**Background**

Contractors who tile the floors of flats, shops and halls cannot find enough tilers, and large tiles are heavy to set by hand. A contractor with its own fleet wants a self-propelled floor tile laying robot. It will run and repair the machines itself, with one operator on each.

**Goals**

- Spread a ridged bed of adhesive and set tiles of 600 x 600, 800 x 800 and 1,200 x 600 mm, weighing up to 30 kg. Most work is 800 x 800.
- Bring neighbouring tiles flush within 0.5 mm.
- Lay 10 m² an hour in 800 x 800.
- Carry five 800 x 800 tiles and their adhesive between refills.
- Work six hours on a charge, from the fleet's 48 V, 40 A chargers.
- Travel at 0.4 m/s or more between rooms.
- Let the operator clean everything that touches adhesive within 30 minutes.
- Allow repair on site with hand tools and catalogue spares.

**Constraints**

- It passes unfinished door openings 1,000 mm wide and 2,100 mm high.
- It weighs no more than 1,000 kg laden, for site hoists.
- Floors slope up to 2°. Expect cement dust, grit, splashes and 5 to 35 °C.
- People work nearby. Safety functions must reach PL d to ISO 13849-1.
- Cut tiles along walls stay manual work.
- Volume is 100 machines a year, at a selling price of about €120,000.
- The maker is a general machine builder that cuts, forms, welds, machines, paints and assembles. Its suppliers offer castings, mouldings, extrusions, gears, circuit boards and standard drive components.

---

## Backing away from the wet bed

The robot must never drive over what it has just laid. It therefore spreads adhesive at its front while backing away, then sets the tile ahead of itself. The mortar box ends about 380 mm in front of the slew axis, and the hose above it bellies out to about 394 mm. An 800 tile just clears both with its centre 795 mm out. A 1,200 tile, set lengthwise, needs about 995 mm. I give the head 630 to 1,130 mm of reach.

An articulated arm is the obvious alternative. I estimate the head at 44 kg, so with a 30 kg tile the shoulder would hold 74 x 9.81 x 1.13 = 820 N m all day, plus the arm's own weight. A lift column with a sliding boom puts that weight into rails and a screw, and a brake holds it.

The column stands over the front axle. At mid-wheelbase it would need a boom 365 mm longer. The price is stability, so the battery hangs low between the wheels, the tiles lie behind the column, and a 46 kg steel block hangs on the rear beam. At full reach and height, with store and hopper empty, I estimate the centre of mass 104 mm behind the front axle. Without the block it would be about 54 mm.

## Wheels that can move sideways

Each new row needs a sideways shift. Two driven wheels with castors cost less, but the whole machine must turn to shift, and swivelling castors push it off line. I use four driven and steered wheels, 180 mm in diameter, turning ±135°.

With 970 kg on 2°, the slope takes 330 N, rolling about 190 N and the mortar box up to 800 N. Four wheels at 57 N m give 4 x 57 / 0.09 = 2,530 N. With the boom fully out over one front wheel, that wheel carries about 4.3 kN, and turning it on the spot takes about 0.6 x 4,300 x 0.015 = 39 N m. The steering gives 55 N m through a 25:1 gearbox and 20:80 spur gears.

## Column, boom and slew

The column is two mild steel bars, 50 x 60 mm, with a back plate. Head, tile and boom load it with about 1.1 kN m. With the carriage at the top, the bars alone bend enough to drop the head about 4 mm; near the floor, where tiles are set, about 0.5 mm. Aluminium bars of the same section would triple both and cost more.

| Axis | Need | Available |
|---|---|---|
| Lift | 133 kg, 1.3 kN | 3.2 N m x 40/24 on a 10 mm lead, at 90% efficiency: 3 kN |
| Reach | about 86 N per m/s², plus slope and friction | 700 N |
| Slew | about 120 kg m² to 45°/s in 1 s: 94 N m, plus slope | 190 N m |
| Slew bearing | 1.1 kN m | 1.76 kN m |
| Yaw | about 10 kg m² to 60°/s in 0.5 s: 21 N m | 34 N m |

The lift motor drives its screw by belt. A broken belt must not drop the boom, so a second brake sits on the screw itself: 2π x 5 / 0.01 = 3.1 kN. Slew turns ±185°, because the store lies at 180°.

## A head that corrects the rest

Column bending, floor slope and tyres together exceed the 0.5 mm allowed, so the last correction belongs at the tile. Three electric cylinders, each 256 mm between joints and leaning 22°, tilt and lower the suction frame. Alone they would leave it free to shift and twist. A central universal joint and ball spline hold it against both.

Clamping a tile by its edges would need room in the joints, so four 125 mm suction cups hold it from above. They stand on a 400 mm square, which leaves 37 mm to the edge of a 600 tile. Two cups at 60 kPa hold 1,240 N against a 294 N tile. Flow valves shut off a leaking cup. Vibrators settle the tile, and rubber mounts keep the shaking from the sensors on the frame.

## Adhesive from hopper to comb

The comb has notches 14 mm wide on a 28 mm pitch. At its lowest setting the ridges reach 16 mm above the floor with a 2 mm film between them, 9 mm on average. An 800 tile takes 0.768 x 0.8 x 9 = 5.5 l, or 33 s at the pump's 10 l/min. The hopper holds about 40 l and the pump stops with 7 l left: enough for nearly six tiles. The store holds ten that are 10 mm thick, or five of 20 mm.

One nozzle sweeps 580 mm along the box. Several fixed outlets would leave branches in which adhesive sets. Two slides 700 mm apart set the box's height and roll. If the comb catches at its middle with 800 N, each guide sees 400 x 0.21 = 84 N m against a rated 166 N m. The comb reaches 34 mm past each slide, so a catch at its very end puts 800 x 734/700 = 840 N on one guide, about 175 N m, which is over the rating: the slides need a stronger guide before release. The wheels can pull 2,530 N steadily and more at peak torque, so the drives must also hold the comb's load to 800 N; how has to be worked out.

## What 100 machines a year can pay for

The price aim rules out castings: their patterns would be spread over few machines, and the seats would still need milling.

- **Frame, column and boom:** S235 plate and bar, laser-cut or sawn, then welded. Rail seats are milled after welding, in one set-up per pair, so distortion is cut away.
- **Cabinets:** mostly 2 mm DC01, folded, with rolled corners.
- **Hopper and mortar box:** stainless 304. The comb is 450 HB wear steel, slotted to take up wear.
- **Head and brackets:** mostly 6061, much of it laser-cut plate with drilled holes. The slider is a sawn 6063 extrusion.
- **Wheel forks:** milled from 6061 blocks, with both legs bored in line.
- **Steering gears:** C45, hobbed and induction hardened.
- **Gear guard:** moulded ABS with 1.5° draft. At 400 a year, its double-walled shape justifies a mould.

Servos, reducers, rails, screws, cylinders, pumps, sensors and battery are bought.

## Cables through turning joints

The arm's cables rise through the 40 mm slew bore. A free loop of 620 mm below takes the twist, about 300° a metre. A conduit loop follows the lift and a cable chain follows the boom's slider. Wheel cables pass through the steering bore, over a stainless trough that keeps them off the tread. All drives except those of the head sit in the left cabinet, where each cable through the deck or the inner wall has its own hole in a rubber seal or grommet.

## Building, washing and repair

The frame is welded first, then hopper, slew base and cabinets go on. Wheel modules, counterweight, spreader, column, boom and head follow, with battery and tile store last. Each wheel module hangs on four M8 screws.

Four wing nuts free the pump and the stirrer's end bearing, and a drain takes the wash water through the deck. The mortar box comes off its back with six M4 screws, all outside the adhesive. Dowels locate the main joints, but their holes are reamed in pairs, so a replacement piece must be reamed again.

## Check against the brief

- **Tiles up to 30 kg:** met for holding and storing all three sizes; missed for spreading and aligning those 600 mm wide. The box is 796 mm wide, so a 600-wide row leaves a strip of adhesive to scrape off. A loose partition must shut off that end; how it passes the box's stiffener, seals against the comb and stays in place has to be worked out. The cameras stand over the corners of an 800 tile. The corners of a 600 tile lie 141 mm further in and those of a 1,200 tile 224 mm away, so the cameras, and the height sensors on their arms, need other seats, still to be worked out and tested.
- **Flush within 0.5 mm:** to be tested.
- **10 m²/h:** to be tested. It allows 230 s a tile, of which pumping takes 33 s.
- **Five tiles and adhesive:** met at the comb's lowest setting, with adhesive for nearly six 800 x 800 tiles. A thicker bed covers fewer. Five tiles of 30 kg, about 20 mm thick, stand 5 x 20 + 6 = 106 mm high on their strips. Stops of 70 mm would hold only three, so they are 115 mm, and the switch that allows release over the store sits high enough for the fifth. The tray bears the 150 kg: 1,200 mm tiles, which overhang most, load each side with about 70 N m where it leaves the body, or 20 N/mm² in 142 x 12 mm of plate that yields at about 240.
- **Six hours:** to be tested. At an assumed mean of 1.2 kW it takes 1.2 x 6 = 7.2 kWh from 8.6 kWh. The charging socket is rated at 48 V, 40 A.
- **0.4 m/s:** met at 0.5 m/s with the boom drawn in. Otherwise the limit is 0.15 m/s.
- **Cleaning in 30 minutes:** to be tested.
- **Site repair:** met for bolted modules and catalogue parts; missed for doweled pieces. Those holes must be reamed through a common jig, so that spares fit; the fits have to be worked out, and the alignment is to be tested.
- **Door opening:** met, 864 mm wide over the camera lamps and 1,945 mm high.
- **1,000 kg:** to be weighed. The planning mass is 685 kg with three tiles, or about 805 kg with six tiles stored and the hopper full. Adding up the pieces gives about 90 kg more. Tiles of 30 kg, five stored and one held, add another 75 kg.
- **2° slope:** met by calculation, but not yet shown for a dead stop from 0.5 m/s. The robot tips at atan(89/640) = 8° with the boom sideways, and I limit work to 3°. There only about 0.84 m/s² of braking is safe, so stops ramp at 0.8. That margin is thin and rests on estimated masses, so it must be recalculated from the weighed robot, then tested. With the boom out, even a dead stop from 0.15 m/s leaves the robot standing: it brings 760 x 0.15² / 2 = 9 J, and tipping on 3° takes 760 x 9.81 x 0.0024 = 18 J. From 0.5 m/s with the boom drawn in it brings 95 J; whether it then stays standing isn't shown, and needs its own sum before release.
- **Dust, splashes and temperature:** to be tested.
- **PL d:** missed. The three scanners miss a little of the landing area and of the strip left of it. A fourth must cover both, or a tile could land on a foot; its place has to be worked out. After that, all safety functions are to be validated.
- **€120,000:** not costed. Welded mild steel, few moulds and catalogue drives serve it; twenty powered axes work against it. Suppliers' prices for the bought parts and the maker's own costs for the rest must settle it.

Two more limits remain. The battery box clears the floor by only 27 mm, and by 22 mm under its screw ends. The lamps keep a full 800 tile at least 32 mm from a wall. Both stay open: the buyer must say how high the sills on its sites are, and whether full tiles nearer a wall may be set by hand.

## What holds up release

The model that follows still lacks the partition, the other seats for cameras and height sensors, the jig-reamed holes, the stronger guides and the fourth scanner. The guides, the fourth scanner, the limit on the comb's load and the sum for a dead stop from 0.5 m/s hold up its release.

design.py (build123d, millimetres) builds the pieces and their assembly, and ends with product, the parts list, where each made piece names the folder of its shop programs. Part 1 of 8:

FILE: design.py
"""Floor tile laying robot: four steered wheels, a slewing lift column, a sliding boom, a three-legged levelling head and a mortar spreader.

The origin lies on the floor under the slew axis. The boom points to -y; the mortar box runs along x.
"""

import functools
import math
from collections import defaultdict

from build123d import *


# ---------------------------------------------------------------- materials and standard sizes

S235, DC01, C45, INOX = "mild steel S235", "steel DC01", "steel C45", "stainless steel 304"
AL6061, AL6063, AL5052 = "aluminium 6061-T6", "aluminium 6063-T6", "aluminium 5052-H32"
RED, YELLOW, BLACK, GREY = "#ad2433 paint", "#c9a227 paint", "#1c1e22 paint", "#a9aaa6 paint"
BRIGHT, STEEL, STAINLESS, RUBBER, PLASTIC = "aluminium", "steel", "stainless steel", "black rubber", "black plastic"

PITCH = {3: 0.5, 4: 0.7, 5: 0.8, 6: 1, 8: 1.25, 10: 1.5, 12: 1.75}  # ISO metric coarse
CLEARANCE = {3: 3.4, 4: 4.5, 5: 5.5, 6: 6.6, 8: 9, 10: 11, 12: 13.5}  # ISO 273 medium
COUNTERBORE = {3: 6.5, 4: 8, 5: 10, 6: 11, 8: 15, 10: 18, 12: 20}
CAP_HEAD = {3: (5.5, 2.5), 4: (7, 3), 5: (8.5, 4), 6: (10, 5), 8: (13, 6), 10: (16, 8), 12: (18, 10)}  # ISO 4762: head, key
BUTTON_HEAD = {3: (5.7, 2), 4: (7.6, 2.5), 5: (9.5, 3), 6: (10.5, 4), 8: (14, 5)}  # ISO 7380: head, key
SUNK_HEAD = 2.24  # ISO 10642: head over thread
SERVO = {60: (50, 70, 5), 80: (70, 90, 6)}  # servo flange: pilot, bolt circle, screw
KEY = {14: (5, 2), 19: (6, 2.5), 25: (8, 3)}  # DIN 6885 key on a shaft: width, height over the shaft
RAIL = {15: (15, 15, 60, 4, 9.5), 20: (20, 17.5, 60, 5, 9), 30: (28, 26, 80, 8, 14)}  # profile rail: width, height, pitch, screw, height of its seat
BLOCK = {15: (34, 61, 28, 26, 26, 4, 5), 20: (44, 77, 30, 32, 36, 5, 6), 30: (60, 97, 45, 40, 40, 8, 10)}  # its block: width, length, height, holes across, along, thread, depth
BEARING = {6000: (10, 26, 8, 15.1), 6004: (20, 42, 12, 27), 6005: (25, 47, 12, 32)}  # bore, outside, width, inner ring
CLINCH = {4: (5.4, 7.9, 2), 6: (8.7, 11, 4)}  # self-clinching nut: hole, body, height
O_RING, O_GROOVE = 2, (2.8, 1.5)  # cord; width and depth of its face groove
SLIP = 0.05  # comes off a spigot that slips into its bore
SEAT = {size: round(outside - 0.02, 2) for size, (_, outside, _, _) in BEARING.items()}  # N7
PLAY = 0.1  # between the fixed and the moving part of a bought unit
KEY_PLAY, KEY_FIT = 0.3, 0.03  # over a key; off a keyed shaft and its key
LEAD = 0.5  # lead-in chamfer
DOWEL, SMALL_DOWEL = 8, 6  # ISO 2338 m6, 24 and 16 long, half in each piece
DRILL_POINT = math.tan(math.radians(59))

# ---------------------------------------------------------------- sketches
# A point across an axis has the two other coordinates: (x, y) across z, (x, z) across y, (y, z) across x.

AXES = {"x": Vector(1, 0, 0), "y": Vector(0, 1, 0), "z": Vector(0, 0, 1)}
CENTRE = [(0, 0)]


def plane(axis, level=0):
    return {"x": Plane.YZ.offset(level), "y": Plane.XZ.offset(-level), "z": Plane.XY.offset(level)}[axis]


def spot(axis, level, point):
    u, v = point
    return {"x": (level, u, v), "y": (u, level, v), "z": (u, v, level)}[axis]


def polar(radius, angle, about=(0, 0)):
    return about[0] + radius * math.cos(math.radians(angle)), about[1] + radius * math.sin(math.radians(angle))


def circle_of(count, diameter, first=0, about=(0, 0)):
    return [polar(diameter / 2, first + k * 360 / count, about) for k in range(count)]


def grid(us, vs):
    return [(u, v) for u in us for v in vs]


def both(half, about=0):
    return about - half, about + half


def moved(points, du=0, dv=0, angle=0):
    c, s = math.cos(math.radians(angle)), math.sin(math.radians(angle))
    return [(du + u * c - v * s, dv + u * s + v * c) for u, v in points]


def disc(d):
    with BuildSketch() as s:
        Circle(d / 2)
    return s.sketch


def rect(u0, u1, v0, v1, r=0):
    with BuildSketch() as s:
        with Locations(((u0 + u1) / 2, (v0 + v1) / 2)):
            RectangleRounded(abs(u1 - u0), abs(v1 - v0), r) if r else Rectangle(abs(u1 - u0), abs(v1 - v0))
    return s.sketch


def square(w, h=None, r=0):
    return rect(*both(w / 2), *both((h or w) / 2), r)


def slot(length, d, angle=0):
    with BuildSketch() as s:
        SlotOverall(length, d, rotation=angle)
    return s.sketch


def outline(*corners):
    """A polygon; a corner (u, v, r) is rounded."""
    if sum(a[0] * b[1] - a[1] * b[0] for a, b in zip(corners, corners[1:] + corners[:1])) < 0:
        corners = corners[::-1]
    with BuildSketch() as s:
        Polygon(*[c[:2] for c in corners], align=None)
        for c in corners:
            if len(c) > 2:
                fillet(s.vertices().sort_by_distance((*c[:2], 0))[0], c[2])
    return s.sketch


def symmetric(*half):
    """An outline from its right half."""
    return outline(*half, *[(-c[0], *c[1:]) for c in half[::-1]])


def blended(sketch, r, *corners):
    """Rounds the corners nearest to these points."""
    with BuildSketch() as s:
        add(sketch)
        fillet([s.vertices().sort_by_distance((*at, 0))[0] for at in corners], r)
    return s.sketch


def octagon(w, corner):
    a, b = w / 2, w / 2 - corner
    return symmetric((b, -a), (a, -b), (a, b), (b, a))


def sector(r, start, end):
    return disc(2 * r) & outline((0, 0), *[polar(2 * r, start + (end - start) * k / 4) for k in range(5)])


def hull(d0, d1, centres):
    """Two circles, the second on +u, and their tangents."""
    angle, far = math.degrees(math.acos((d0 - d1) / 2 / centres)), (centres, 0)
    return disc(d0) + outline(polar(d0 / 2, angle), polar(d0 / 2, -angle), polar(d1 / 2, -angle, far), polar(d1 / 2, angle, far)) + Pos(*far) * disc(d1)


def keyed(d, play=0):
    """A shaft with its key toward +u, or with play the hub's bore and keyway."""
    (width, height), fit = KEY[d], 0 if play else KEY_FIT
    return disc(d - fit) + rect(0, d / 2 + height + play, *both((width - fit) / 2))


def strip(path, t, r):
    """The section of a bent sheet: one face follows the path, the metal lies to its left. r is the inside radius; a corner (u, v, r) has its own."""
    ways = [(Vector(b[:2]) - Vector(a[:2])).normalized() for a, b in zip(path, path[1:])]
    near, far = [], []
    for point, before, after in zip(path, ways[:1] + ways, ways + ways[-1:]):
        across = Vector(-before.Y - after.Y, before.X + after.X) * (t / (1 + before.dot(after)))
        turn, inside = before.cross(after).Z, point[2] if len(point) > 2 else r
        radii = ((), ()) if abs(turn) < 1e-9 else ((inside + t,), (inside,)) if turn > 0 else ((inside,), (inside + t,))
        near.append((*point[:2], *radii[0]))
        far.append((point[0] + across.X, point[1] + across.Y, *radii[1]))
    return outline(*near, *far[::-1])


def spur_gear(module, teeth, backlash):
    """Involute teeth of 20 degrees, the first on +u."""
    pitch = module * teeth / 2
    base, root, tip = pitch * math.cos(math.radians(20)), pitch - 1.25 * module, pitch + module
    involute = lambda r: math.tan(a := math.acos(base / r)) - a
    half = lambda r: math.degrees((math.pi * module / 2 - backlash) / (2 * pitch) + involute(pitch) - involute(max(r, base)))
    radii = (max(base, root), pitch, tip)
    with BuildSketch() as s:
        with BuildLine():
            for k in range(teeth):
                at, step = k * 360 / teeth, 360 / teeth
                for side in (-1, 1):
                    ThreePointArc(*[polar(r, at + side * half(r)) for r in radii])
                    if base > root:
                        Line(polar(root, at + side * half(root)), polar(base, at + side * half(base)))
                Line(polar(tip, at - half(tip)), polar(tip, at + half(tip)))
                Line(polar(root, at + half(root)), polar(root, at + step - half(root)))
        make_face()
    return s.sketch


# ---------------------------------------------------------------- features; each works on the part being built, along an axis from level a to level b

TAPPED = []  # the threads of the part being built


def boss(sketch, axis, a, b, at=CENTRE, mode=Mode.ADD):
    faces = [plane(axis, a) * Pos(*point) * face for point in at for face in sketch.faces()]
    extrude(faces, amount=abs(b - a), dir=AXES[axis] * math.copysign(1, b - a), mode=mode)


def pocket(sketch, axis, a, b, at=CENTRE):
    boss(sketch, axis, a, b, at, Mode.SUBTRACT)


def turned(profile, axis="z", at=CENTRE, mode=Mode.ADD):
    """Revolves a profile of (radius, level)."""
    section = Plane.XZ * outline(*profile).face()
    solid = Solid.revolve(section, 360, Axis.Z)
    add([Plane(spot(axis, 0, point), z_dir=AXES[axis]) * solid for point in at], mode=mode)


def drill(d, axis, a, b, at=CENTRE):
    pocket(disc(d), axis, a, b, at)


def bore(d, axis, a, b, at=CENTRE):
    """A seat with a lead-in at a."""
    way = math.copysign(LEAD, b - a)
    turned([(0, a), (d / 2 + LEAD, a), (d / 2, a + way), (d / 2, b), (0, b)], axis, at, Mode.SUBTRACT)


def clear(m, axis, a, b, at=CENTRE, seat=None):
    """Clearance holes for screws M m; counterbored from a down to the level seat."""
    drill(CLEARANCE[m], axis, a, b, at)
    if seat is not None:
        drill(COUNTERBORE[m], axis, a, seat, at)


def clinch_holes(m, axis, a, b, at=CENTRE):
    drill(CLINCH[m][0], axis, a, b, at)


def ring_groove(inside, axis, a, way):
    """For an O-ring of this bore, in the face at level a."""
    mean, (width, depth) = inside + O_RING, O_GROOVE
    pocket(disc(mean + width) - disc(mean - width), axis, a, a + way * depth)


def countersink(m, axis, a, b, at=CENTRE):
    top, hole = SUNK_HEAD * m / 2, CLEARANCE[m] / 2
    turned([(0, a), (top, a), (hole, a + math.copysign(top - hole, b - a)), (hole, b), (0, b)], axis, at, Mode.SUBTRACT)


def thread(m, axis, a, b, at=CENTRE, male=False, pitch=None):
    TAPPED.extend({"male": male, "d": m, "pitch": pitch or PITCH[m], "from": spot(axis, a, p), "to": spot(axis, b, p)} for p in at)


def tap_through(m, axis, a, b, at=CENTRE):
    drill(m, axis, a, b, at)
    thread(m, axis, a, b, at)


def tap(m, axis, a, b, at=CENTRE):
    """Blind threads; the core drill goes three pitches further."""
    way, core = math.copysign(1, b - a), (m - PITCH[m]) / 2
    floor = b + way * 3 * PITCH[m]
    turned([(0, a), (m / 2, a), (m / 2, b), (core, b), (core, floor), (0, floor + way * core / DRILL_POINT)], axis, at, Mode.SUBTRACT)
    thread(m, axis, a, b, at)


def dowel_hole(d, axis, a, b, at=CENTRE):
    """Blind and reamed; it ends in the drill's point."""
    turned([(0, a), (d / 2, a), (d / 2, b), (0, b + math.copysign(d / 2 / DRILL_POINT, b - a))], axis, at, Mode.SUBTRACT)


def elbow(section, start, way, to, radius):
    """A quarter bend that leaves start along way and ends along to."""
    face, way, to = Plane(start, z_dir=way) * section.face(), Vector(way), Vector(to)
    return Solid.revolve(face, 90, Axis(Vector(start) + to * radius, way.cross(to)))


def stud(m, axis, a, b, at=CENTRE):
    boss(disc(m), axis, a, b, at)
    thread(m, axis, a, b, at, male=True)


# ---------------------------------------------------------------- the parts list

PIECES, THREADS = {}, {}


def listed(name, entry):
    def enter(build):
        @functools.cache
        @functools.wraps(build)
        def make():
            TAPPED.clear()
            part = build()
            THREADS[name] = list(TAPPED)
            return part

        make.piece, PIECES[name] = name, entry
        return make

    return enter


def made(name, material, finish):
    return listed(name, {"folder": name.lower().replace(" ", "_"), "material": material, "finish": finish})


def bought(name, sold_as, finish, grams, material="steel", **more):
    return listed(name, {"bought": sold_as, "finish": finish, "material": material, "grams": grams, **more})


def standard(name, sold_as):
    return listed(name, {"bought": sold_as})


# ---------------------------------------------------------------- main sizes

TILE, TILE_T, TILE_Z = 800, 10, 835  # the tile in the head
BODY_X, FRONT, REAR, CORNER = 390, -105, 835, 35  # half width, ends and corner radius of the body
MIDDLE = (FRONT + REAR) / 2
FRAME_Z, DECK_T, DECK_Z, ROOF_Z = 265, 10, 315, 765  # underside of the frame, deck, top of the cabinets
TRACK, WHEELBASE, WHEEL_D = 480, 730, 180
LEFT_WALL, RIGHT_WALL = -160, 210  # inner faces of the cabinets
SHEET = 2  # cabinets, doors and hopper
SLEW_Z, FOOT_Z, COLUMN_Z, COLUMN_TOP = 390, 464, 489, 1850  # reducer seat, column foot
REACH = 795  # slew axis to head axis
BOOM_Z, SLIDER_Z = 1410, 1290  # undersides of the boom's floor and of the slider
PLATE_Y = -228  # face of the spreader plate

STEER_RANGE, SLEW_RANGE, YAW_RANGE = (-135, 135), (-185, 185), (-100, 100)
LIFT_RANGE, REACH_RANGE, LEG_RANGE = (-825, 225), (-165, 335), (-5, 45)
BOX_RANGE, SWEEP_RANGE = (0, 80), (0, 580)

# ---- frame
UNDER_DECK = DECK_Z - DECK_T
RIM_T, BEAM_W, BEAM_X = 3, 25, 355
BEAM_OFFSET = -FRONT - RIM_T - BEAM_W / 2  # cross beams, before and behind each wheel
BEAM_YS = (-BEAM_OFFSET, BEAM_OFFSET, WHEELBASE - BEAM_OFFSET, WHEELBASE + BEAM_OFFSET)
LONG_BEAM_X, LONG_BEAM_L = 340, WHEELBASE - 2 * BEAM_OFFSET - BEAM_W
WHEELS = grid(both(TRACK / 2), (0, WHEELBASE))
WIDE_BUSH, LARGE_BUSH, BEAM_BUSH, MEDIUM_BUSH, SMALL_BUSH = 60, 40, 22, 16, 10  # holes for cable bushes
CABLE_CLIP_X, SLEW_CLIP_X, CABLE_CLIP_SCREW, CABLE_CLIP_D = -119, -88, 27, 38  # under the first and the second beam
BEAM_WAY, RIGHT_WAY = (-255, 285), (270, 137)  # the left wheels' cables pass the cross beams; the way up into the right cabinet
COUNTERWEIGHT, COUNTERWEIGHT_SEAT = (600, 100, 100), 45  # length, depth and height: 46 kg
COUNTERWEIGHT_SCREWS = grid((-250, -90, 90, 250), [(FRAME_Z + UNDER_DECK) / 2])
BUMPER_Z, BUMPER_L, CARRIER_T = 293, 850, 3
BUMPER_SCREWS, BUMPER_LEAD = (-365, -115, 115, 365), 245  # from the middle of the body

# ---- wheel modules, about the steering axis
AXLE_Z, WHEEL_W = WHEEL_D / 2, 60
WHEEL_PLATE_Z, WHEEL_PLATE_X = 250, (-95, 145)
WHEEL_PLATE_SCREWS = grid((-75, 100), both(BEAM_OFFSET))
STEER_RING = (55, 85, 120)  # crossed roller ring RU85: bore, race, outside
STEER_RING_Z = (237, 252)
STEER_OUTER, STEER_THREADS = circle_of(8, 105, 22.5), circle_of(8, 65)
STEER_INNER = [at for at in STEER_THREADS if abs(at[0]) < 30]  # the fork's legs cover the other two
STEER_MODULE, STEER_TEETH, PINION_TEETH, BACKLASH = 2, 80, 20, 0.1
STEER_MOTOR_AT = (STEER_MODULE * (STEER_TEETH + PINION_TEETH) / 2, 0)
STEER_GEAR_Z, PINION_Z = (217, 235), (220, 237, 249)  # the pinion's teeth, and its hub over them
PINION_SCREW_Z, STEER_MOTOR_Z = 243, WHEEL_PLATE_Z + 6
GEAR_GUARD_H, GEAR_GUARD_T, GEAR_GUARD_DRAFT, GEAR_GUARD_SCREWS = 45, 2.5, 1.5, [(0, -95), (0, 95), (135, 0)]
FORK_IN, FORK_OUT, FORK_Z, FORK_BORE, FORK_CABLE_Z = 38, 50, 205, 40, 195
WHEEL_LEAD, ENCODER_LEAD = 10, 5  # the cables that pass the fork's legs
SHIELD_T, SHIELD_Z, SHIELD_W = 1.5, 187.5, 25  # the trough between those cables and the tread
HUB_PILOT = SERVO[80][0]
ENCODER_D, ENCODER_X = 94, (36, 62, 112, 145)  # bearing, encoder seat, end of the housing, end of the cap
ENCODER_CAP_SCREWS, ENCODER_SCREWS = circle_of(3, 82, 30), circle_of(3, 58, 30)
SCANNER_PLATE_X, SCANNER_Y = (137, 145), 72
SCANNER_HANGERS = grid([sum(SCANNER_PLATE_X) / 2], both(13, SCANNER_Y - 11))
SCANNER_SCREWS = grid(both(19, SCANNER_Y + 3), (207, 228))

# ---- battery box
BATTERY_X, BATTERY_Y, BATTERY_Z, BATTERY_T = 364, (193, 573), 27, 3
BATTERY_MID = sum(BATTERY_Y) / 2
BATTERY_HANGERS = grid(both(LONG_BEAM_X), both(208, BATTERY_MID))
BATTERY_SCREWS = grid([-338], both(110, BATTERY_MID))
BATTERY_DOOR_X, FINGER_NOTCH = -385, (7, 50, 115)  # behind the door's face, from, to
BATTERY_FRONT, CONNECTOR_Z, CONNECTOR_L, CONNECTOR_T, POLE_PITCH = -320, 60, 75, 26, 25  # each half of the connector, on the battery's front
CONNECTOR_SCREWS = grid([-35], both(14.3, CONNECTOR_Z))
GLIDE_T, GLIDE_Y = 3, 150
BUTT_AXIS, BUTT_ZS, BUTT_H = (-BATTERY_X - 0.5, BATTERY_Y[0] - 5), (58, 183), 48
BUTT_HOLES = grid([11.5], both(14))  # in the fixed leaf; the door's leaf is its mirror image
CATCH_AT = (-BATTERY_X + 12, 145)
CATCH_SCREWS = grid([CATCH_AT[0]], both(16, CATCH_AT[1]))

# ---- cabinets
DOOR_Y, DOOR_Z, DOOR_DEPTH = (-47, 777), (339, 729), 15
DOOR_MID, DOOR_H = sum(DOOR_Z) / 2, DOOR_Z[1] - DOOR_Z[0] - 4
DOOR_PIVOT, PIVOT_DEPTH = 8, 7  # from the edge of the opening, and behind the door's face
DOOR_END = MIDDLE - 1 - DOOR_Y[0] - DOOR_PIVOT  # from the pivot
LATCH_Y, LATCH_SCREW, LATCH_SPINDLE, LATCH_CUT = DOOR_END - 36, 53, 34, (24, 92)
DOOR_FRAME, DOOR_POST_T, DOOR_POST_W = DOOR_DEPTH + 1, 3, 40  # behind the door's face
DOOR_POST = DOOR_FRAME + SHEET
GASKET_Y, GASKET_Z, GASKET_W, GASKET_H = (16, DOOR_END - 3), both(DOOR_H / 2 - 3), 12, 16  # its outside, from the pivot
HINGE_ZS = both(140)
LEFT_FEET = grid([LEFT_WALL - 22], (-60, 150, 365, 590, 790)) + grid([22 - BODY_X], (140, 590))
RIGHT_FEET = grid([RIGHT_WALL + 22], (260, 500, 790)) + grid([BODY_X - 22], (140, 590))
PUMP_NOTCH = (314, 110, 527)  # x, y and z to which the right cabinet is cut away
LOUVRE_T, LOUVRE_PITCH, LOUVRE_W, LOUVRE_H, LOUVRE_CORNER, LOUVRE_SLOT = 1.5, 22, 14, 6, 5, 5
LEFT_LOUVRE = {"at": (-232, 673), "screws": (118, 148), "count": 6, "length": 82, "top": 63}
RIGHT_LOUVRE = {"at": (276, 667), "screws": (102, 134), "count": 5, "length": 74, "top": 57}
FAN, FAN_L, FILTER_T, FAN_SCREWS = 80, 35, 10, grid(both(35.75), both(35.75))[::3]
LEFT_STOP, START_BUTTON, BEACON_AT = (-353, -12), (-287, -12), (-300, 48)
RIGHT_STOP, ANTENNA_AT, LIDAR_AT = (322, 5), (250, -30), (335, -58)
BEACON_SCREWS, LIDAR_SCREWS = grid(both(36, BEACON_AT[0]), [BEACON_AT[1]]), moved(grid(both(18), both(18))[1:3], *LIDAR_AT)
REAR_FEET = grid((-125, 120), [REAR - 40])
ISOLATOR_AT, CHARGE_AT, ISOLATOR_SCREWS = (-90, 430), (-90, 520), grid(both(28), [0])  # on the rear panel
AIR_SLOT_X, AIR_SLOT_ZS = 280, range(300, 400, 14)  # air outlets in the backs
OUTLET_FILTER_AT = (-AIR_SLOT_X, DECK_Z + (AIR_SLOT_ZS[0] + AIR_SLOT_ZS[-1]) / 2)
OUTLET_FILTER_SCREWS = grid(both(55), [0])

# ---- the left cabinet's cable seals: each cable has a hole of its own size
SEAL_RING, SEAL_WEB, SEAL_OVERSIZE = 20, 2, 0.8
CABLE_SEALS = {  # middle on the deck or on the wall, angle of the first hole, the cables round the ring
    "front": ((-295, 137), 45, (14, 3, 7, 4, 5, 7, 5, 4, 7, 5, 3)),
    "middle": ((-260, 300), -90, (10, 5, 8, 4, 10, 5, 4, 8, 5, 4, 10, 5, 4, 5, 3)),
    "rear": ((-260, 430), 180, (12, 12, 10, 5, 5)),
    "wall": ((795, 445), -90, (12, 12, 10, 10, 10, 4, 4, 4)),
}
ARM_SEAL_AT, SLEW_LEAD_AT = (-225, 137), (-60, 440)  # on the deck; on the wall
ARM_LEADS = {  # diameter, and place in the arm's bundle
    "lift motor": (14, -8, 8), "screw brake": (4, -5, -11), "reach motor": (10, -11, -4), "limit switch": (3, 5, -11),
    "floor switch": (3, 0, -11), "creep switch": (3, 10, -8.5), "store switch": (3, 12, -4),
    "head 48 V": (10, 5, 11), "head 24 V": (9, 11.5, 3), "head bus": (6, 2.5, 2), "cameras": (6, -2, -3.5),
}

# ---- electrical plate
PANEL_X, PANEL_T, PANEL_Y, PANEL_Z = LEFT_WALL - SHEET - 10, 6, (-30, 760), (345, 735)
PANEL_FACE = PANEL_X - PANEL_T
PANEL_SCREWS = grid((-21, 436, 748), (357, 712))
DRIVE_ROW = [(10 + 56 * k, 630) for k in range(8)]
DEVICES = {  # middle on the plate, width, height, depth
    "Servo drive": (DRIVE_ROW, 44, 140, 110),
    "Computer": ([(650, 630)], 170, 130, 70),
    "Drive fuses": ([(503, 630)], 100, 140, 60),
    "Controller": ([(675, 450)], 140, 100, 60),
    "Network switch": ([(580, 450)], 36, 100, 80),
    "Safety controller": ([(510, 450)], 90, 100, 110),
    "Converter": ([(255, 450)], 70, 130, 110),
    "Contactor": ([(110, 450), (175, 450)], 52, 64, 66),
    "Precharge relay": ([(142, 375)], 110, 22, 30),
    "Main fuse": ([(45, 450)], 40, 100, 40),
    "Fuse block": ([(560, 366)], 110, 26, 40),
    "Branch breaker": ([(360, 368)], 100, 36, 60),
}
DEVICE_TAB = 8  # from a device's case to its screws
BOARD_AT, BOARD_W, BOARD_H, BOARD_T, BOARD_GAP = (385, 450), 140, 90, 1.6, 8
BOARD_SUPPLY, BOARD_INPUTS, BOARD_OUTPUTS = (-49, -32), (-49, 28), grid(range(-21, 50, 14), [-32])  # its sockets
BOARD_HOLES = grid(both(BOARD_W / 2 - 5), both(BOARD_H / 2 - 5))
VACUUM_PUMP_AT, VACUUM_TANK_AT = (305, 265), (298, 485)
VACUUM_PUMP_FEET, VACUUM_TANK_FEET = grid([0], both(82)), grid([0], both(112))

# ---- hopper and pump
PUMP_AT, STIRRER_AT = (172, 420), (90, 610)
HOPPER_X, HOPPER_Y, HOPPER_TOP, HOPPER_KNEE, HOPPER_END_T = (-150, 204), (225, 730), 770, 740, 6
HOPPER_FEET_X, HOPPER_FOOT = (-110, 0, 110), 34
PUMP_Y, PUMP_D, PUMP_PORT = -115, 74, 60  # the port is level with the trough's floor, so the hopper runs empty
TIE_RODS, TIE_ROD_L, STUD_L = circle_of(2, 86, 55), 350, 30  # wing nuts hold the pump and the stirrer's end bearing: both come off by hand
DRAIN_X, DRAIN_Y, DRAIN_Z = (128, 207), 108, (336, 372)  # a pan under the port takes the wash water through the deck
SPOUT_AT, SPOUT_D, SPOUT_L = (167, 135), 40, 105
CHUTE_X, CHUTE_Y, CHUTE_Z, LID_JOINT = (-82, 198), 172, 688, 274  # the hopper is filled in front of the tiles, under a lid of its own
LEVEL_SWITCH_AT = (165, 530)  # 7 l are left
PUMP_REST_Y, PUMP_REST_FOOT = -62, 10
PUMP_REST_SCREWS = grid(both(44, PUMP_AT[0]), [PUMP_REST_Y])
OUTLET_BEND, OUTLET_RISE, PRESSURE_SWITCH_Y = 24, 25, PUMP_Y + 10  # the elbow: radius, and degrees over the level toward -x
AUGER_D, AUGER_PITCH, DRIVE_SQUARE, SQUARE_PLAY = 54, 60, 14, 0.2
MIXER_MOTOR_SCREWS, MIXER_PILOT = circle_of(2, 84, 90), 36
PUMP_RING, MIXER_RING = 62, 42  # bores of the O-rings
HOSE_BORE, HOSE_D, HOSE_TAIL = 25.4, 32, 29  # 1 inch mortar hose with a wire helix, for 10 bar and bends down to a radius of 80
LID_SWITCH_AT, LID_SWITCH_SCREWS = (sum(HOPPER_X) / 2, HOPPER_TOP - 19), grid(both(11), [0])
FILL_SWITCH_AT = (-118, LID_SWITCH_AT[1])
STIRRER_TUBE, STIRRER_SHIFT, PADDLE_YS = 20, 24, range(38, 440, 66)  # it shifts forward off the motor's square
STIRRER_WALL = (STIRRER_TUBE - DRIVE_SQUARE) / 2
PADDLE_R, PADDLE_W, PADDLE_T, PADDLE_PITCH = 88, 76, 6, 15  # each blade faces its motion, and is pitched toward the back

# ---- tile store
TRAY_T, BEARER_T, BEARER_X, STORE_Y = 12, 6, 265, 680
TRAY_Y, BEARER_Y = (190, 1112), 665
ROOF_NUTS = grid(both(362), (260, 520, 780))
TRAY_SCREWS = ROOF_NUTS + REAR_FEET
STOP_D, STOP_H, STOP_SEAT = 30, 115, 55  # for five tiles 20 thick
STOP_GAP, FRONT_STOP_X, SIDE_STOP_YS = STOP_D / 2 + 1, 230, both(200, STORE_Y)
STOP_OFFSET, SMALL_OFFSET, LONG_TILE = TILE / 2 + STOP_GAP, 600 / 2 + STOP_GAP, 1200
TILE_STOPS = grid(both(200), [STORE_Y + STOP_OFFSET]) + grid([STOP_OFFSET], SIDE_STOP_YS) + [(FRONT_STOP_X, STORE_Y - STOP_OFFSET)]
NARROW_STOPS = grid([SMALL_OFFSET], SIDE_STOP_YS) + [(-SMALL_OFFSET, STORE_Y)]  # beside tiles 600 wide
SMALL_STOPS = [(FRONT_STOP_X, STORE_Y - SMALL_OFFSET), (0, STORE_Y + SMALL_OFFSET)]  # before and behind 600 x 600
STOP_ARM_Y, STOP_ARM_HOLES = 1090, (-150, 0)  # the arm is screwed under the tray, along y; it is stowed along x
STOP_ARM_REACH, STOWED_ARM_X = TILE_STOPS[-1][1] + LONG_TILE + 2 * STOP_GAP - STOP_ARM_Y, -100  # 1200 x 600 lies lengthwise, from the front stop to the arm's

# ---- slew
PEDESTAL_SCREWS, PEDESTAL_SEAT = grid((-134, 102), both(64)), 45
REDUCER_D, REDUCER_TOP, OUTPUT_D, TURNTABLE_D, FOOT_D, SLEW_BORE = 222, 434, 176, 232, 220, 40
TURNTABLE_Z, SLEW_PILOT = REDUCER_TOP + 2, 140
REDUCER_SCREWS, OUTPUT_SCREWS = circle_of(6, 202, 30), circle_of(8, 140, 22.5)
SLEW_MOTOR_AT, SLEW_MOTOR_Z, SLEW_RATIO = (-62, 0), 372, 100
FOOT_SCREWS = [polar(95, angle) for angle in (45, 75, 105, 135, 240, 300)]
FOOT_DOWELS, TOOLING_HOLES = circle_of(2, 190, 90), grid(both(67), (-8, 20))  # the column's bars cover the tooling holes
CABLE_WAY, CABLE_WAY_TOP = 34, 540  # the arm's cables slant from the slew bore to the back of the column
SLEW_SWITCH_AT, SLEW_BRACKET_T = (-132, -8, (TURNTABLE_Z + FOOT_Z) / 2), 3  # sees a screw's head in the turntable while the boom is over the store
SLEW_BRACKET_SCREWS = grid([-136], (-24, -36))

# ---- column and lift
BAR_X, SEAT_Y, BACK_Y, BACK_T = (42, 92), -24, 36, 8
LIFT_SHOULDER, REACH_SHOULDER, RAIL_ROOM = 5, 3, 0.5  # each left rail lies against a shoulder; the right one has room, and is set by the carriage
SPARE_HOLES = grid([4], range(850, 1400, 180))
LIFT_RAIL_X, LIFT_RAIL_Z, LIFT_RAIL_L = 60, 1175, 1320
LIFT_BLOCK_ZS = (1398, 1538)
LIFT_SCREW_AT, LIFT_MOTOR_AT, LIFT_LEAD = (0, 7), (0, 106), 10
STRIP_SCREWS = grid([SEAT_Y + 8], [LIFT_RAIL_Z + 320 * k - 40 for k in (-1.75, -1, 0, 1, 2)])
LOWER_BLOCK_TOP, LOWER_BLOCK_SCREWS, LOWER_BLOCK_DOWELS = 590, grid(both(27), (510, 550)), grid(both(27), [530])
BUFFER_L, OVERRUN = 30, 1  # a buffer is met this far past the end of the range
LOWER_BUFFERS = grid(both(28), [LIFT_SCREW_AT[1]])
CAP_TOP, CAP_SCREWS, CAP_DOWELS, CAP_BUFFERS = COLUMN_TOP + 20, grid(both(76), (-9, 21)), grid(both(76), [6]), grid(both(50), [-82])
CAP_X, BELT_GUARD_SCREWS = BAR_X[1] - 1, grid([-28], [COLUMN_TOP + 10])
SUPPORT_SCREWS, MOTOR_PLATE_SCREWS = circle_of(4, 70, 45, LIFT_SCREW_AT), grid(both(50), (12, 42))
SUPPORT_D, SUPPORT_FLANGE, SUPPORT_Z, LIFT_NUT_D = 57, 68, (CAP_TOP - 42, CAP_TOP - 12, CAP_TOP + 10), 40  # FK20: end, seat and top
MOTOR_PLATE_T, PULLEY_Z = 8, CAP_TOP + 14
SCREW_PULLEY_D, MOTOR_PULLEY_D = 40 * 5 / math.pi, 24 * 5 / math.pi  # HTD 5M, 40 and 24 teeth
PULLEY_BORE, SCREW_PULLEY_GRUB, MOTOR_PULLEY_GRUB = 19, 16, 6  # their set screws end 3.7 and 1 under the roots of the teeth
BRIDGE_Y, BRIDGE_Z = (-52, -36, 52), (PULLEY_Z + 26, PULLEY_Z + 32)  # its foot and its end; its roof
BRIDGE_SCREWS, BRIDGE_DOWELS = [grid(both(x), [sum(BRIDGE_Y[:2]) / 2]) for x in (32, 16)]
BRAKE_D, BRAKE_H, BRAKE_PILOT, BRAKE_SCREWS = 84, 17, 30, circle_of(3, 76, 90, LIFT_SCREW_AT)
CONDUIT_D, CLIP_FLOOR = 45, 5.5
BACK_CLIP, SIDE_CLIP_Y, SIDE_CLIP_ZS = (0, 630), 20, {-1: 930, 1: 1170}  # of the conduit's clips
COVER_Y, COVER_Z, COVER_SCREWS = (-58, 168), (1515, 1945), grid([22], (1560, 1800))
NUT_FLANGE = 12  # it comes down on the lower buffers
NUT_Z = both(25, LOWER_BLOCK_TOP + BUFFER_L + OVERRUN - LIFT_RANGE[0] + NUT_FLANGE + 25)
NUT_SCREWS, NUT_ARM_DOWELS = circle_of(4, 51, 45, LIFT_SCREW_AT), grid(both(16), [sum(NUT_Z) / 2])
NUT_ARM_SCREWS = grid(both(16), both(12, sum(NUT_Z) / 2))
CARRIAGE_Y, CARRIAGE_X, CARRIAGE_Z = (SEAT_Y - BLOCK[30][2] - 25, SEAT_Y - BLOCK[30][2]), 90, (1330, 1590)
ROOT_SCREWS, ROOT_DOWELS = grid(both(78), (1454, 1495, 1578)), grid(both(78), [1475])
GUARD_LIP_Y, LIFT_SWITCH_X, FLAG_T = -68, BAR_X[1] + 8.5, 3
FLAG_Z, FLAG_SCREWS = (1529, 1715), grid([-81], (1538, 1564))  # steel, on the carriage's edge, 2 from the switches
# The flag covers them at a lift of: -650 and lower, -780 and lower, 55 to -131 (the top tile of a full store lies at 38)
LIFT_SWITCH_ZS = {"creep switch": 878, "floor switch": 748, "store switch": 1584}
SWITCH_HOLES = grid([0], both(5))
LIFT_SWITCH_SCREWS = [hole for z in LIFT_SWITCH_ZS.values() for hole in moved(SWITCH_HOLES, LIFT_SWITCH_X, z)]
SWITCH_PLATE_SCREWS, SWITCH_AT = grid([sum(CARRIAGE_Y) / 2], (1340, 1364)), (-139, 1352)
SWITCH_SCREWS = moved(grid(both(11), [0]), *SWITCH_AT)

# ---- boom
BOOM_X, BOOM_T, ROOT_T, FLOOR_T = 65, 6, 15, 12
BOOM_Y, BOOM_SIDE_Z = (-1025, CARRIAGE_Y[0] - ROOT_T), (1385, 1560)
BOOM_NOTCH = (60, 16)  # in each side's lower edge, at the root
BOOM_LID_SCREWS = grid((-160, -700, -940), [1546])
BOOM_CABLE_IN, BOOM_CABLE_OUT = (-250, 1505), (-270, 1505)
INLET_X, INLET_BEND, INLET_SCREWS = 150, 45, grid(both(33, BOOM_CABLE_IN[0]), [BOOM_CABLE_IN[1]])  # the conduit hangs from an elbow
REACH_RAIL_X, REACH_RAIL_Y, REACH_RAIL_L = 25, -607, 830
REACH_BLOCK_YS, STEM_AT = (-400, -640), -575
REACH_SCREW_AT, REACH_LEAD = (0, 1460), 10
STEM_Y, REACH_NUT_FLANGE = both(20, STEM_AT), 10
MOUNT_Y, END_BLOCK_Y = (-317, -252), both(8, STEM_Y[0] - REACH_NUT_FLANGE - REACH_RANGE[1] - OVERRUN - BUFFER_L - 8)
MOUNT_SCREWS, END_BLOCK_SCREWS = grid(both(48), (MOUNT_Y[0] + 10, MOUNT_Y[1] - 10)), grid(both(40), [sum(END_BLOCK_Y) / 2])
MOUNT_DOWELS, END_BLOCK_DOWELS = grid(both(48), [sum(MOUNT_Y) / 2]), grid(both(11), [sum(END_BLOCK_Y) / 2])
OUTER_BUFFERS, INNER_BUFFERS = grid(both(24), [0]), grid(both(16), [1372])  # the nut meets those on the end block, the slider those on the carriage
REACH_SUPPORT_SCREWS, REACH_NUT_SCREWS = circle_of(4, 44, 45, REACH_SCREW_AT), circle_of(4, 38, 45, REACH_SCREW_AT)
REACH_SUPPORT_D, REACH_NUT_D = 36, 28
COUPLING_Y, COUPLING_SCREWS = MOUNT_Y[1] - 9.5, (7.5, 24.5)
STEM_SCREWS = grid([0], both(11, STEM_AT))
SLIDER_X, SLIDER_Y, SLIDER_TOP = 55, (-740, CARRIAGE_Y[0] - BUFFER_L - OVERRUN + REACH_RANGE[0]), BOOM_Z - BLOCK[20][2]
SLIDER_WALL, SLIDER_ROOF, SLIDER_CABLE = 8, 11, (-455, 1335)
SLIDER_COVER_SCREWS = grid(both(SLIDER_X - SLIDER_WALL / 2), (-310, -475, -640))
TAIL_SCREWS = grid((-728, -692), (1308, 1350))
YAW_D, YAW_BORE, YAW_SCREWS = 105, 90, circle_of(6, 76, 0)
YAW_PLUG, YAW_SLOT = (YAW_BORE / 2 + 12, 36), (36, 56)  # the mouth of the actuator's socket; width and height of the slot that leads to it
CHAIN_X, CHAIN_Z, CHAIN_H, CHAIN_END_Y, CHAIN_BEND = (-138, -72), 1283, 35, -490, (-690, 90)
CHAIN_SCREWS, CHAIN_HANGER_SCREWS = grid((-125, -85), [CHAIN_END_Y - 15]), grid(both(15, CHAIN_END_Y - 15), [1340])
HOOD_X, HOOD_TOP, HOOD_SCREWS = -150, 1478, grid((-380, -600), [1498])
TROUGH_SCREWS = grid((-380, -425), [1399])

# ---- head, about its own axis; arms lie along x, with y across
DIAGONALS = (45, 135, 225, 315)
CUP_R, CUP_D, CUP_Z, CUP_PLATE_T = 283, 125, 870, 10
ELBOW_Z, ELBOW_L = CUP_Z + 20, 22
ISOLATORS = [(CUP_R - 38, -17), (CUP_R - 38, 17), (CUP_R + 38, 0)]
CUP_SCREWS, VIBRATOR_AT = grid([CUP_R], both(41)), (CUP_R, 72)
VIBRATOR_SCREWS = grid(both(36, CUP_R), [VIBRATOR_AT[1]])
HEAD_BEAM_Z, HEAD_PLATE_Z, HEAD_PLATE_TOP = 900, 934, 946
HEAD_BEAM_R, HEAD_BEAM_W = (90, 350), 60
HEAD_BEAM_SCREWS = [(120, -18), (120, 18), (262, 0)]
EDGE_SENSOR_SCREWS = grid(both(18), [908])
SLIDE_R, SLIDE_T, SLIDE_SCREWS = (272, 395), 8, grid((292, 332), [0])
ARM_TUBE, ARM_WALL, ARM_FOOT_T = 25, 2.5, 6
ARM_R, ARM_KNEE, ARM_END, ARM_TOP = 372, 453, 585, 1119
ARM_FOOT_SCREWS = grid(both(15, ARM_R), both(21))
LAMP_R, LAMP_D, LAMP_Z = 565, 65, 1025
CAMERA_PLUG_Z, CAMERA_SOCKET_R, CAMERA_PLUG_HOLE = 45, 25.5, 25  # over the lamp's rim; the socket's mouth; room for an M12 key round the plug's nut
JIB_Z = ARM_TOP - ARM_TUBE
LAMP_SCREWS, BRACKET_SCREWS = grid(both(12), [0]), grid((476, 498), [0])
BRACKET_TIP, SENSOR_ALONG, SENSOR_Z = 534, 55, 1058
SENSOR_TILT = -25  # each height sensor looks along its edge and out past the corner: its spot lies 21 beyond the held tile, on the neighbour
SENSOR_HOLES = [(-15, 20), (15, -20)]
LEG_ANGLES, LEG_MOTOR_SIDES = (45, 165, 285), (1, -1, 1)
YOKE_H, YOKE_BASE, YOKE_LUG, YOKE_SCREWS = 44, 10, (19, 31), grid(both(20), both(25))
LEG_FOOT, LEG_TOP = (195, HEAD_PLATE_TOP + YOKE_H), (100, 1228)  # radius, height
LEG_L = math.dist(LEG_FOOT, LEG_TOP)
LEG_LEAN = math.degrees(math.asin((LEG_FOOT[0] - LEG_TOP[0]) / LEG_L))
ROD_END, SOCKET_H = LEG_L - 26, 20
CAGE, CAGE_WALL, CAGE_TOP, CAGE_SCREWS = 120, 10, 1145, circle_of(4, 110, 0)
GUIDE, GUIDE_TOP, GUIDE_SCREWS, SPLINE_SCREW_Z = 80, 1105, grid(both(28), both(28)), 1078
SPLINE_D, SPLINE_L = 42, 54
CROWN_Z, PAD_Z, TOP_PLATE_Z = (1228, 1240), 1262, 1277
GIMBAL_Z = CROWN_Z[0] - YOKE_H
GUARD_BORE, GUARD_D, GUARD_H = 124, 144, 38
PAD_SCREWS, GUARD_SCREWS = grid([50], both(18)), circle_of(3, (GUARD_BORE + GUARD_D) / 2, 105)
FLANGE_SCREWS, FLANGE_PIN, FLANGE_PIN_D = circle_of(4, 50, 45), (25, 0), 6  # ISO 9409-1-50-4-M6
BEARER_L, BEARER_BOLTS, BEARER_CAP_T = 92, grid([0], (-20, 12)), 2
OUTRIGGER = (HEAD_BEAM_R[1] - HEAD_BEAM_W / 2, -86)  # along and across the front right beam
BEARERS = [((52, -180), 0), ((-194, 70), -90), (*moved([OUTRIGGER], angle=DIAGONALS[3]), -45)]  # under the two near legs, and for the outer post: middle, angle
POST_W, POST_D, POST_Z = 40, 25, 903
POST_TOP, CUBE_PLATE_T = 1170, 6  # all four receivers stand at one height: with the tile in its bed, that of the spreader's two
POST_FOOT_R, POST_FOOT_T, POST_SHELF, POST_SHIFT = 309, 6, 12, 18  # a foot on a beam; the tab, the shelf, and the post's place along the tab
POST_FOOT_SCREWS, POST_SCREWS = grid(both(24), (909, 927)), grid(both(15.5), [0])
CUBE_OFFSET = (-78, -15)
CUBE_W, CUBE_L, CUBE_H, WINDOW_T = 60, 70, 60, 3
CUBE_FEET, WINDOW_SCREWS, CUBE_SIDE_SCREWS = grid([0], both(27)), grid(both(25), both(25, CUBE_H / 2)), grid((-26, 22), both(11, CUBE_H / 2))
HEAD_BOXES = {  # middles, angle, pairs of M12 sockets
    "Head hub": ([(-15, 200)], 0, 7),
    "Camera switch": ([(-15, 264)], 0, 3),
    "Sensor box": ([(185, 0), (249, 0)], 90, 5),
}
SOCKET_PITCH, HEAD_BOX_W, HEAD_BOX_H, VALVE_AT = 22, 56, 30, (-20, 110)
VALVE_SCREWS = grid(both(30, VALVE_AT[0]), [VALVE_AT[1]])
MANIFOLD_H, FLOW_VALVE_H, CUP_PORTS = 30, 16, [(12, 25), (12, 45), (-12, 45), (-12, 25)]  # a port for each cup, in the order of the diagonals

# ---- spreader
PLATE_T, PLATE_TOP = 12, 347
PLATE_BACK = PLATE_Y + PLATE_T
PIVOT_X, PIVOT_Z, PIVOT_D = 350, 247, 20
PIVOT_SCREWS, STUD_SCREWS = grid(both(19), both(19)), grid(both(18), both(26))
PIVOT_BLOCK, PIVOT_RECESS, PIVOT_WASHER, END_PLAY = (54, 80, 16), 6, 34, 0.08  # so little play lets the comb swing by 0.5
BOX_LIFT_Y = (-191, -181, -135)  # faces of the slide's table and of its case
BOX_LIFT_SCREWS, LIFT_BRACKET_SCREWS = grid(both(16, PIVOT_X), (232, 296)), grid((232, 266), (275, 295))
BOX_LIFT_Z, BOX_GUIDE_Z = (-97, -75, 90), (-62, 2)  # from the pivot: the unit's belt case, its foot and its top; its guide block
BOX_MOTOR_X, BOX_MOTOR_W, BOX_MOTOR_L = 50, 40, 112  # the motor is folded back, toward the robot's middle
PLATE_CABLE = (-120, 310)
SLEEVE_D, SLEEVE_Y, CABLE_TIES = 18, PLATE_Y - 12, ((-105.5, 300.5, 36), (-93.7, 261, 5))  # the bundle on the plate's face; x, z and lean of its ties
PLATE_SLOT = (-200, 240, 135, 160)  # between the mortar box and the belt
ZONE_SCANNER_AT, ZONE_BRACKET_T = (130, PLATE_BACK + 53, 208), 3  # its back and top; its plane lies 65 lower, and passes the slot and the parked nozzle
ZONE_BRACKET_SCREWS = grid(both(44, ZONE_SCANNER_AT[0]), (171, 196))
RECEIVER_AT, RECEIVER_ARM_SCREWS = (352, -200), grid((-130, -52), [-22])
SWEEP_RAIL_X, SWEEP_RAIL_L, SWEEP_RAIL_Z, RAIL_BAR_T = 40, 770, 213, 12
RAIL_BAR_SCREWS = grid((-290, -110, 70, 250), [197])
SWEEP_MOTOR_AT, IDLER_AT, SWEEP_PULLEY_D = (-385, -264), (395, -264), 40 * 5 / math.pi  # HTD 5M, 40 teeth
BELT_Z, BELT_T, SHELF_Z = (153, 178), 1.6, (182, 192)
SHELF_SCREWS = grid((-372, -343, -314), [PLATE_Y + PLATE_T / 2])
IDLER_SHELF_SCREWS = grid((372, 410), [PLATE_Y - RAIL_BAR_T / 2])
SWEEP_X = -305  # the nozzle's carriage
SWEEP_STOP_X, SWEEP_STOP_Z = SWEEP_X + SWEEP_RANGE[1] + BLOCK[15][1] / 2, 196
SWEEP_STOP_SCREWS = grid((7, 23), [0])
SWEEP_FACE = SWEEP_MOTOR_AT[1] - SWEEP_PULLEY_D / 2 - BELT_T
BELT_GRIP, SWEEP_SEAT = 1.4, 15.5  # the holder squeezes the belt's back to this; under the heads of the block's screws
HOLDER_T, HOLDER_SCREWS = 12, [(SWEEP_X - 25, 143), (SWEEP_X - 25, 188), (SWEEP_X + 31, 188)]
NOZZLE_AT, NOZZLE_D, NOZZLE_BORE, NOZZLE_Z = (-276, -328), 28, 22, 145
NOZZLE_SCREWS = grid(both(25, NOZZLE_AT[0]), [NOZZLE_Z])
CLAMP_H, PINCH_SCREW = 20, (-20, 0)
BARB_ZS, BARB_W, BARB_ROOT = (24, 30, 36), 3, 24  # the ferrule crimps the hose into these grooves
BED_SENSOR_AT = (-353, 238)
BOX_X, BOX_FRONT, BOX_TOP, BOX_LIP = 390, -372, 130, 18
BOX_SCREWS, BOX_BACK_T, BOX_END_Y = grid([90 * k for k in range(-3, 4)], [117]), 8, PLATE_Y + 6

COMB_T, COMB_TOP, COMB_PITCH, COMB_NOTCH, BOX_GAP = 3, 57, 28, 14, 2
COMB_SCREWS = grid([170 * k for k in range(-2, 3)], [27])
STIFFENER_W, STIFFENER_T, STIFFENER_Z, BOX_CORNER = 30, 6, 36, 6  # inside the front wall, behind the comb
SKID_SCREWS, CHEEK_SCREWS = [(-345, 27), (PLATE_Y - BOX_BACK_T / 2, 27)], [(-308, 112), *grid([PLATE_Y - BOX_BACK_T / 2], (84, 112))]  # the first into a nut, the rest into the back


# ---------------------------------------------------------------- standard parts

SCREW_KINDS = {"Cap screw": "ISO4762", "Button screw": "ISO7380", "Sunk screw": "ISO10642", "Set screw": "ISO4026"}


def screw(m, length, head, key, socket):
    """head: its profile, from the shank up to the axis."""
    tip = min(0.12 * m, 0.6)
    with BuildPart() as p:
        turned([(0, -length), (m / 2 - tip, -length), (m / 2, tip - length), *head])
        with BuildSketch(Plane.XY.offset(head[-1][1])):
            RegularPolygon(key / 2, 6, major_radius=False)
        extrude(amount=-socket, mode=Mode.SUBTRACT)
    return p.part


@functools.cache
def make_cap_screw(m, length):
    r, key = CAP_HEAD[m][0] / 2, CAP_HEAD[m][1]
    return screw(m, length, [(m / 2, 0), (r, 0), (r, 0.9 * m), (0.9 * r, m), (0, m)], key, 0.55 * m)


@functools.cache
def make_button_screw(m, length):
    r, key = BUTTON_HEAD[m][0] / 2, BUTTON_HEAD[m][1]
    return screw(m, length, [(m / 2, 0), (r, 0), (r, 0.08 * m), (0.9 * r, 0.22 * m), (0.42 * r, 0.55 * m), (0, 0.55 * m)], key, 0.3 * m)


@functools.cache
def make_sunk_screw(m, length):
    r = SUNK_HEAD * m / 2
    return screw(m, length, [(m / 2, m / 2 - r), (r, 0), (0, 0)], BUTTON_HEAD[m][1], 0.4 * m)


@functools.cache
def make_set_screw(m, length):
    return screw(m, length, [(m / 2, 0), (0, 0)], m / 2, 0.5 * m)


def ring(inside, outside, height):
    with BuildPart() as p:
        turned([(inside / 2, 0), (outside / 2, 0), (outside / 2, height), (inside / 2, height)])
    return p.part


def outer_ring(size):
    _, outside, width, inner = BEARING[size]
    return ring(inner + PLAY, outside, width)


def inner_ring(size):
    inside, _, width, inner = BEARING[size]
    return ring(inside, inner, width)


def rail_holes(size, length):
    pitch = RAIL[size][2]
    count = int((length - 20) // pitch) + 1
    return [(k - (count - 1) / 2) * pitch for k in range(count)]


def profile_rail(size, length):
    """Along x, standing on z = 0."""
    w, h, _, m, seat = RAIL[size]
    with BuildPart() as p:
        boss(symmetric((w / 2, 0), (w / 2, 0.3 * h), (0.38 * w, 0.42 * h), (0.38 * w, 0.6 * h), (w / 2, 0.72 * h), (w / 2, h)), "x", *both(length / 2))
        clear(m, "z", h, 0, grid(rail_holes(size, length), [0]), seat)
    return p.part


def block_holes(size):
    return grid(both(BLOCK[size][4] / 2), both(BLOCK[size][3] / 2))


def rail_block(size):
    (w, h, *_), (width, length, height, _, _, m, depth) = RAIL[size], BLOCK[size]
    a, b = w / 2 + PLAY, 0.38 * w + 2 * PLAY
    with BuildPart() as p:
        boss(rect(*both(width / 2), 0.3 * h, height), "x", *both(length / 2))
        pocket(symmetric((a, 0), (a, 0.3 * h), (b, 0.42 * h), (b, 0.6 * h), (a, 0.72 * h - PLAY), (a, h + PLAY)), "x", *both(length / 2))
        tap_through(m, "z", height, height - depth, block_holes(size))
    return p.part


def servo_holes(flange, about=(0, 0)):
    return circle_of(4, SERVO[flange][1], 45, about)


def servo(flange, length, shaft, geared=0, holes=clear):
    """A servo motor behind z = 0, with its pilot toward +z and its plugs on +x; geared: the length of its planetary stage."""
    pilot, circle, m = SERVO[flange]
    corner = flange - (circle - CAP_HEAD[m][0] - 1) / math.sqrt(2)
    with BuildPart() as p:
        boss(square(flange, r=4), "z", -8, 0)
        boss(disc(pilot - SLIP), "z", 0, 3)
        if geared:
            boss(disc(flange - 2), "z", -8, -geared)
        boss(octagon(flange, corner), "z", -geared or -8, -length)
        boss(rect(flange / 2, flange / 2 + 12, -8, 8), "z", 8 - length, 38 - length)
        holes(m, "z", -8, 0, servo_holes(flange))
        drill(shaft + PLAY, "z", 3, -40)
    return p.part


def servo_shaft(d, length, key_from):
    with BuildPart() as p:
        boss(disc(d), "z", PLAY - 40, key_from)
        boss(keyed(d), "z", key_from, length)
    return p.part


def cable_bush(hole, length, cable=None):
    """Its collar lies on z = 0, its sleeve points to -z; it grips a cable of this size."""
    r = hole / 2
    inside = cable / 2 if cable else r - 1.5
    with BuildPart() as p:
        turned([(inside, 1), (r + 1.5, 1), (r + 1.5, 0), (r, 0), (r, LEAD - length), (r - LEAD, -length), (inside, -length)])
    return p.part


@bought("Wide bush", "ribbed nylon cable bush 60 x 10", PLASTIC, 4, "plastic")
def make_wide_bush():
    return cable_bush(WIDE_BUSH, DECK_T)


@bought("Large bush", "ribbed nylon cable bush 40 x 6", PLASTIC, 2, "plastic")
def make_large_bush():
    return cable_bush(LARGE_BUSH, BOOM_T)


@bought("Medium bush", "ribbed nylon cable bush 16 x 12", PLASTIC, 1, "plastic")
def make_medium_bush():
    return cable_bush(MEDIUM_BUSH, FORK_OUT - FORK_IN)


@bought("Motor cable grip", "split nylon strain relief bush 16 x 12 for a cable of 10", PLASTIC, 2, "plastic")
def make_motor_cable_grip():
    return cable_bush(MEDIUM_BUSH, FORK_OUT - FORK_IN, WHEEL_LEAD)


@bought("Encoder cable grip", "split nylon strain relief bush 16 x 12 for a cable of 5", PLASTIC, 2.5, "plastic")
def make_encoder_cable_grip():
    return cable_bush(MEDIUM_BUSH, FORK_OUT - FORK_IN, ENCODER_LEAD)


@bought("Small bush", "ribbed nylon cable bush 10 x 6", PLASTIC, 0.3, "plastic")
def make_small_bush():
    return cable_bush(SMALL_BUSH, CUBE_PLATE_T)


@bought("Beam bush", "ribbed nylon cable bush 22 x 25", PLASTIC, 3, "plastic")
def make_beam_bush():
    return cable_bush(BEAM_BUSH, BEAM_W)


@bought("Wall grommet", "EPDM sealing grommet 10 x 6 for a cable of 3", RUBBER, 0.6, "rubber")
def make_wall_grommet():
    return cable_bush(SMALL_BUSH + SEAL_OVERSIZE / 2, CUBE_PLATE_T, 3)


def seal_holes(name):
    """The diameter and the place of each hole of a cable seal, from its middle."""
    _, first, sizes = CABLE_SEALS[name]
    arcs = [(a + b) / 2 + SEAL_WEB for a, b in zip(sizes, sizes[1:] + sizes[:1])]
    return [(d, polar(SEAL_RING, first + 360 * sum(arcs[:k]) / sum(arcs))) for k, d in enumerate(sizes)]


CABLE_SEAL = "round EPDM cable entry grommet 60 x 10, split, IP65, pierced for {} cables"


def cable_seal(holes):
    """Its collar lies under z = 0, on the outside of the cabinet."""
    r = (WIDE_BUSH + SEAL_OVERSIZE) / 2
    with BuildPart() as p:
        turned([(0, -1), (r + 1.5, -1), (r + 1.5, 0), (r, 0), (r, DECK_T - LEAD), (r - LEAD, DECK_T), (0, DECK_T)])
        for d, at in holes:
            drill(d, "z", -1, DECK_T, [at])
    return p.part


@bought("Front cable seal", CABLE_SEAL.format(len(seal_holes("front"))), RUBBER, 30, "rubber")
def make_front_cable_seal():
    return cable_seal(seal_holes("front"))


@bought("Middle cable seal", CABLE_SEAL.format(len(seal_holes("middle"))), RUBBER, 30, "rubber")
def make_middle_cable_seal():
    return cable_seal(seal_holes("middle"))


@bought("Rear cable seal", CABLE_SEAL.format(len(seal_holes("rear"))), RUBBER, 30, "rubber")
def make_rear_cable_seal():
    return cable_seal(seal_holes("rear"))


@bought("Wall cable seal", CABLE_SEAL.format(len(seal_holes("wall"))), RUBBER, 30, "rubber")
def make_wall_cable_seal():  # it looks into the cabinet, along -x
    return cable_seal([(d, (u, -v)) for d, (u, v) in seal_holes("wall")])


@bought("Arm cable seal", CABLE_SEAL.format(len(ARM_LEADS)), RUBBER, 30, "rubber")
def make_arm_cable_seal():
    return cable_seal([(d, (u, -v)) for d, u, v in ARM_LEADS.values()])


def clinch_nut(m):
    hole, body, height = CLINCH[m]
    with BuildPart() as p:
        turned([(m / 2, -0.9), (hole / 2, -0.9), (hole / 2, 0), (body / 2, 0), (body / 2, height), (m / 2, height)])
    return p.part


@standard("Small clinch nut", "CLINCH M4")
def make_small_clinch_nut():
    return clinch_nut(4)


@standard("Clinch nut", "CLINCH M6")
def make_clinch_nut():
    return clinch_nut(6)


def o_ring(inside):
    with BuildPart() as p:
        Torus((inside + O_RING) / 2, O_RING / 2)
    return p.part


@bought("Buffer", "polyurethane buffer 20 x 30, 90 Shore A, with M6 stud", RUBBER, 18, "polyurethane")
def make_buffer():
    with BuildPart() as p:
        turned([(0, 0), (10, 0), (10, BUFFER_L - 8), (7, BUFFER_L), (0, BUFFER_L)])
        stud(6, "z", 0, -10)
    return p.part


def dowel(d, length):
    r, tip = d / 2, d / 10
    with BuildPart() as p:
        turned([(0, 0), (r - tip, 0), (r, tip), (r, length - tip), (r - tip, length), (0, length)])
    return p.part


@standard("Dowel", "ISO2338 8x24")
def make_dowel():
    return dowel(DOWEL, 24)


@standard("Small dowel", "ISO2338 6x16")
def make_small_dowel():
    return dowel(SMALL_DOWEL, 16)


# ---------------------------------------------------------------- frame: a weldment

STEER_MOTORS = [(x + math.copysign(STEER_MOTOR_AT[0], x), y) for x, y in WHEELS]
HOPPER_FEET = grid(HOPPER_FEET_X, (HOPPER_Y[0] - HOPPER_FOOT, HOPPER_Y[1] + HOPPER_FOOT))
RIM_NUTS = grid([MIDDLE - FRONT + y for y in BUMPER_SCREWS[:2]], [BUMPER_Z - FRAME_Z])
DECK_BUSHES = [at for at in WHEELS if at[0] > 0] + [RIGHT_WAY]  # under the right cabinet, which holds no electronics
DECK_SEALS = {make_front_cable_seal: CABLE_SEALS["front"][0], make_middle_cable_seal: CABLE_SEALS["middle"][0], make_rear_cable_seal: CABLE_SEALS["rear"][0], make_arm_cable_seal: ARM_SEAL_AT}
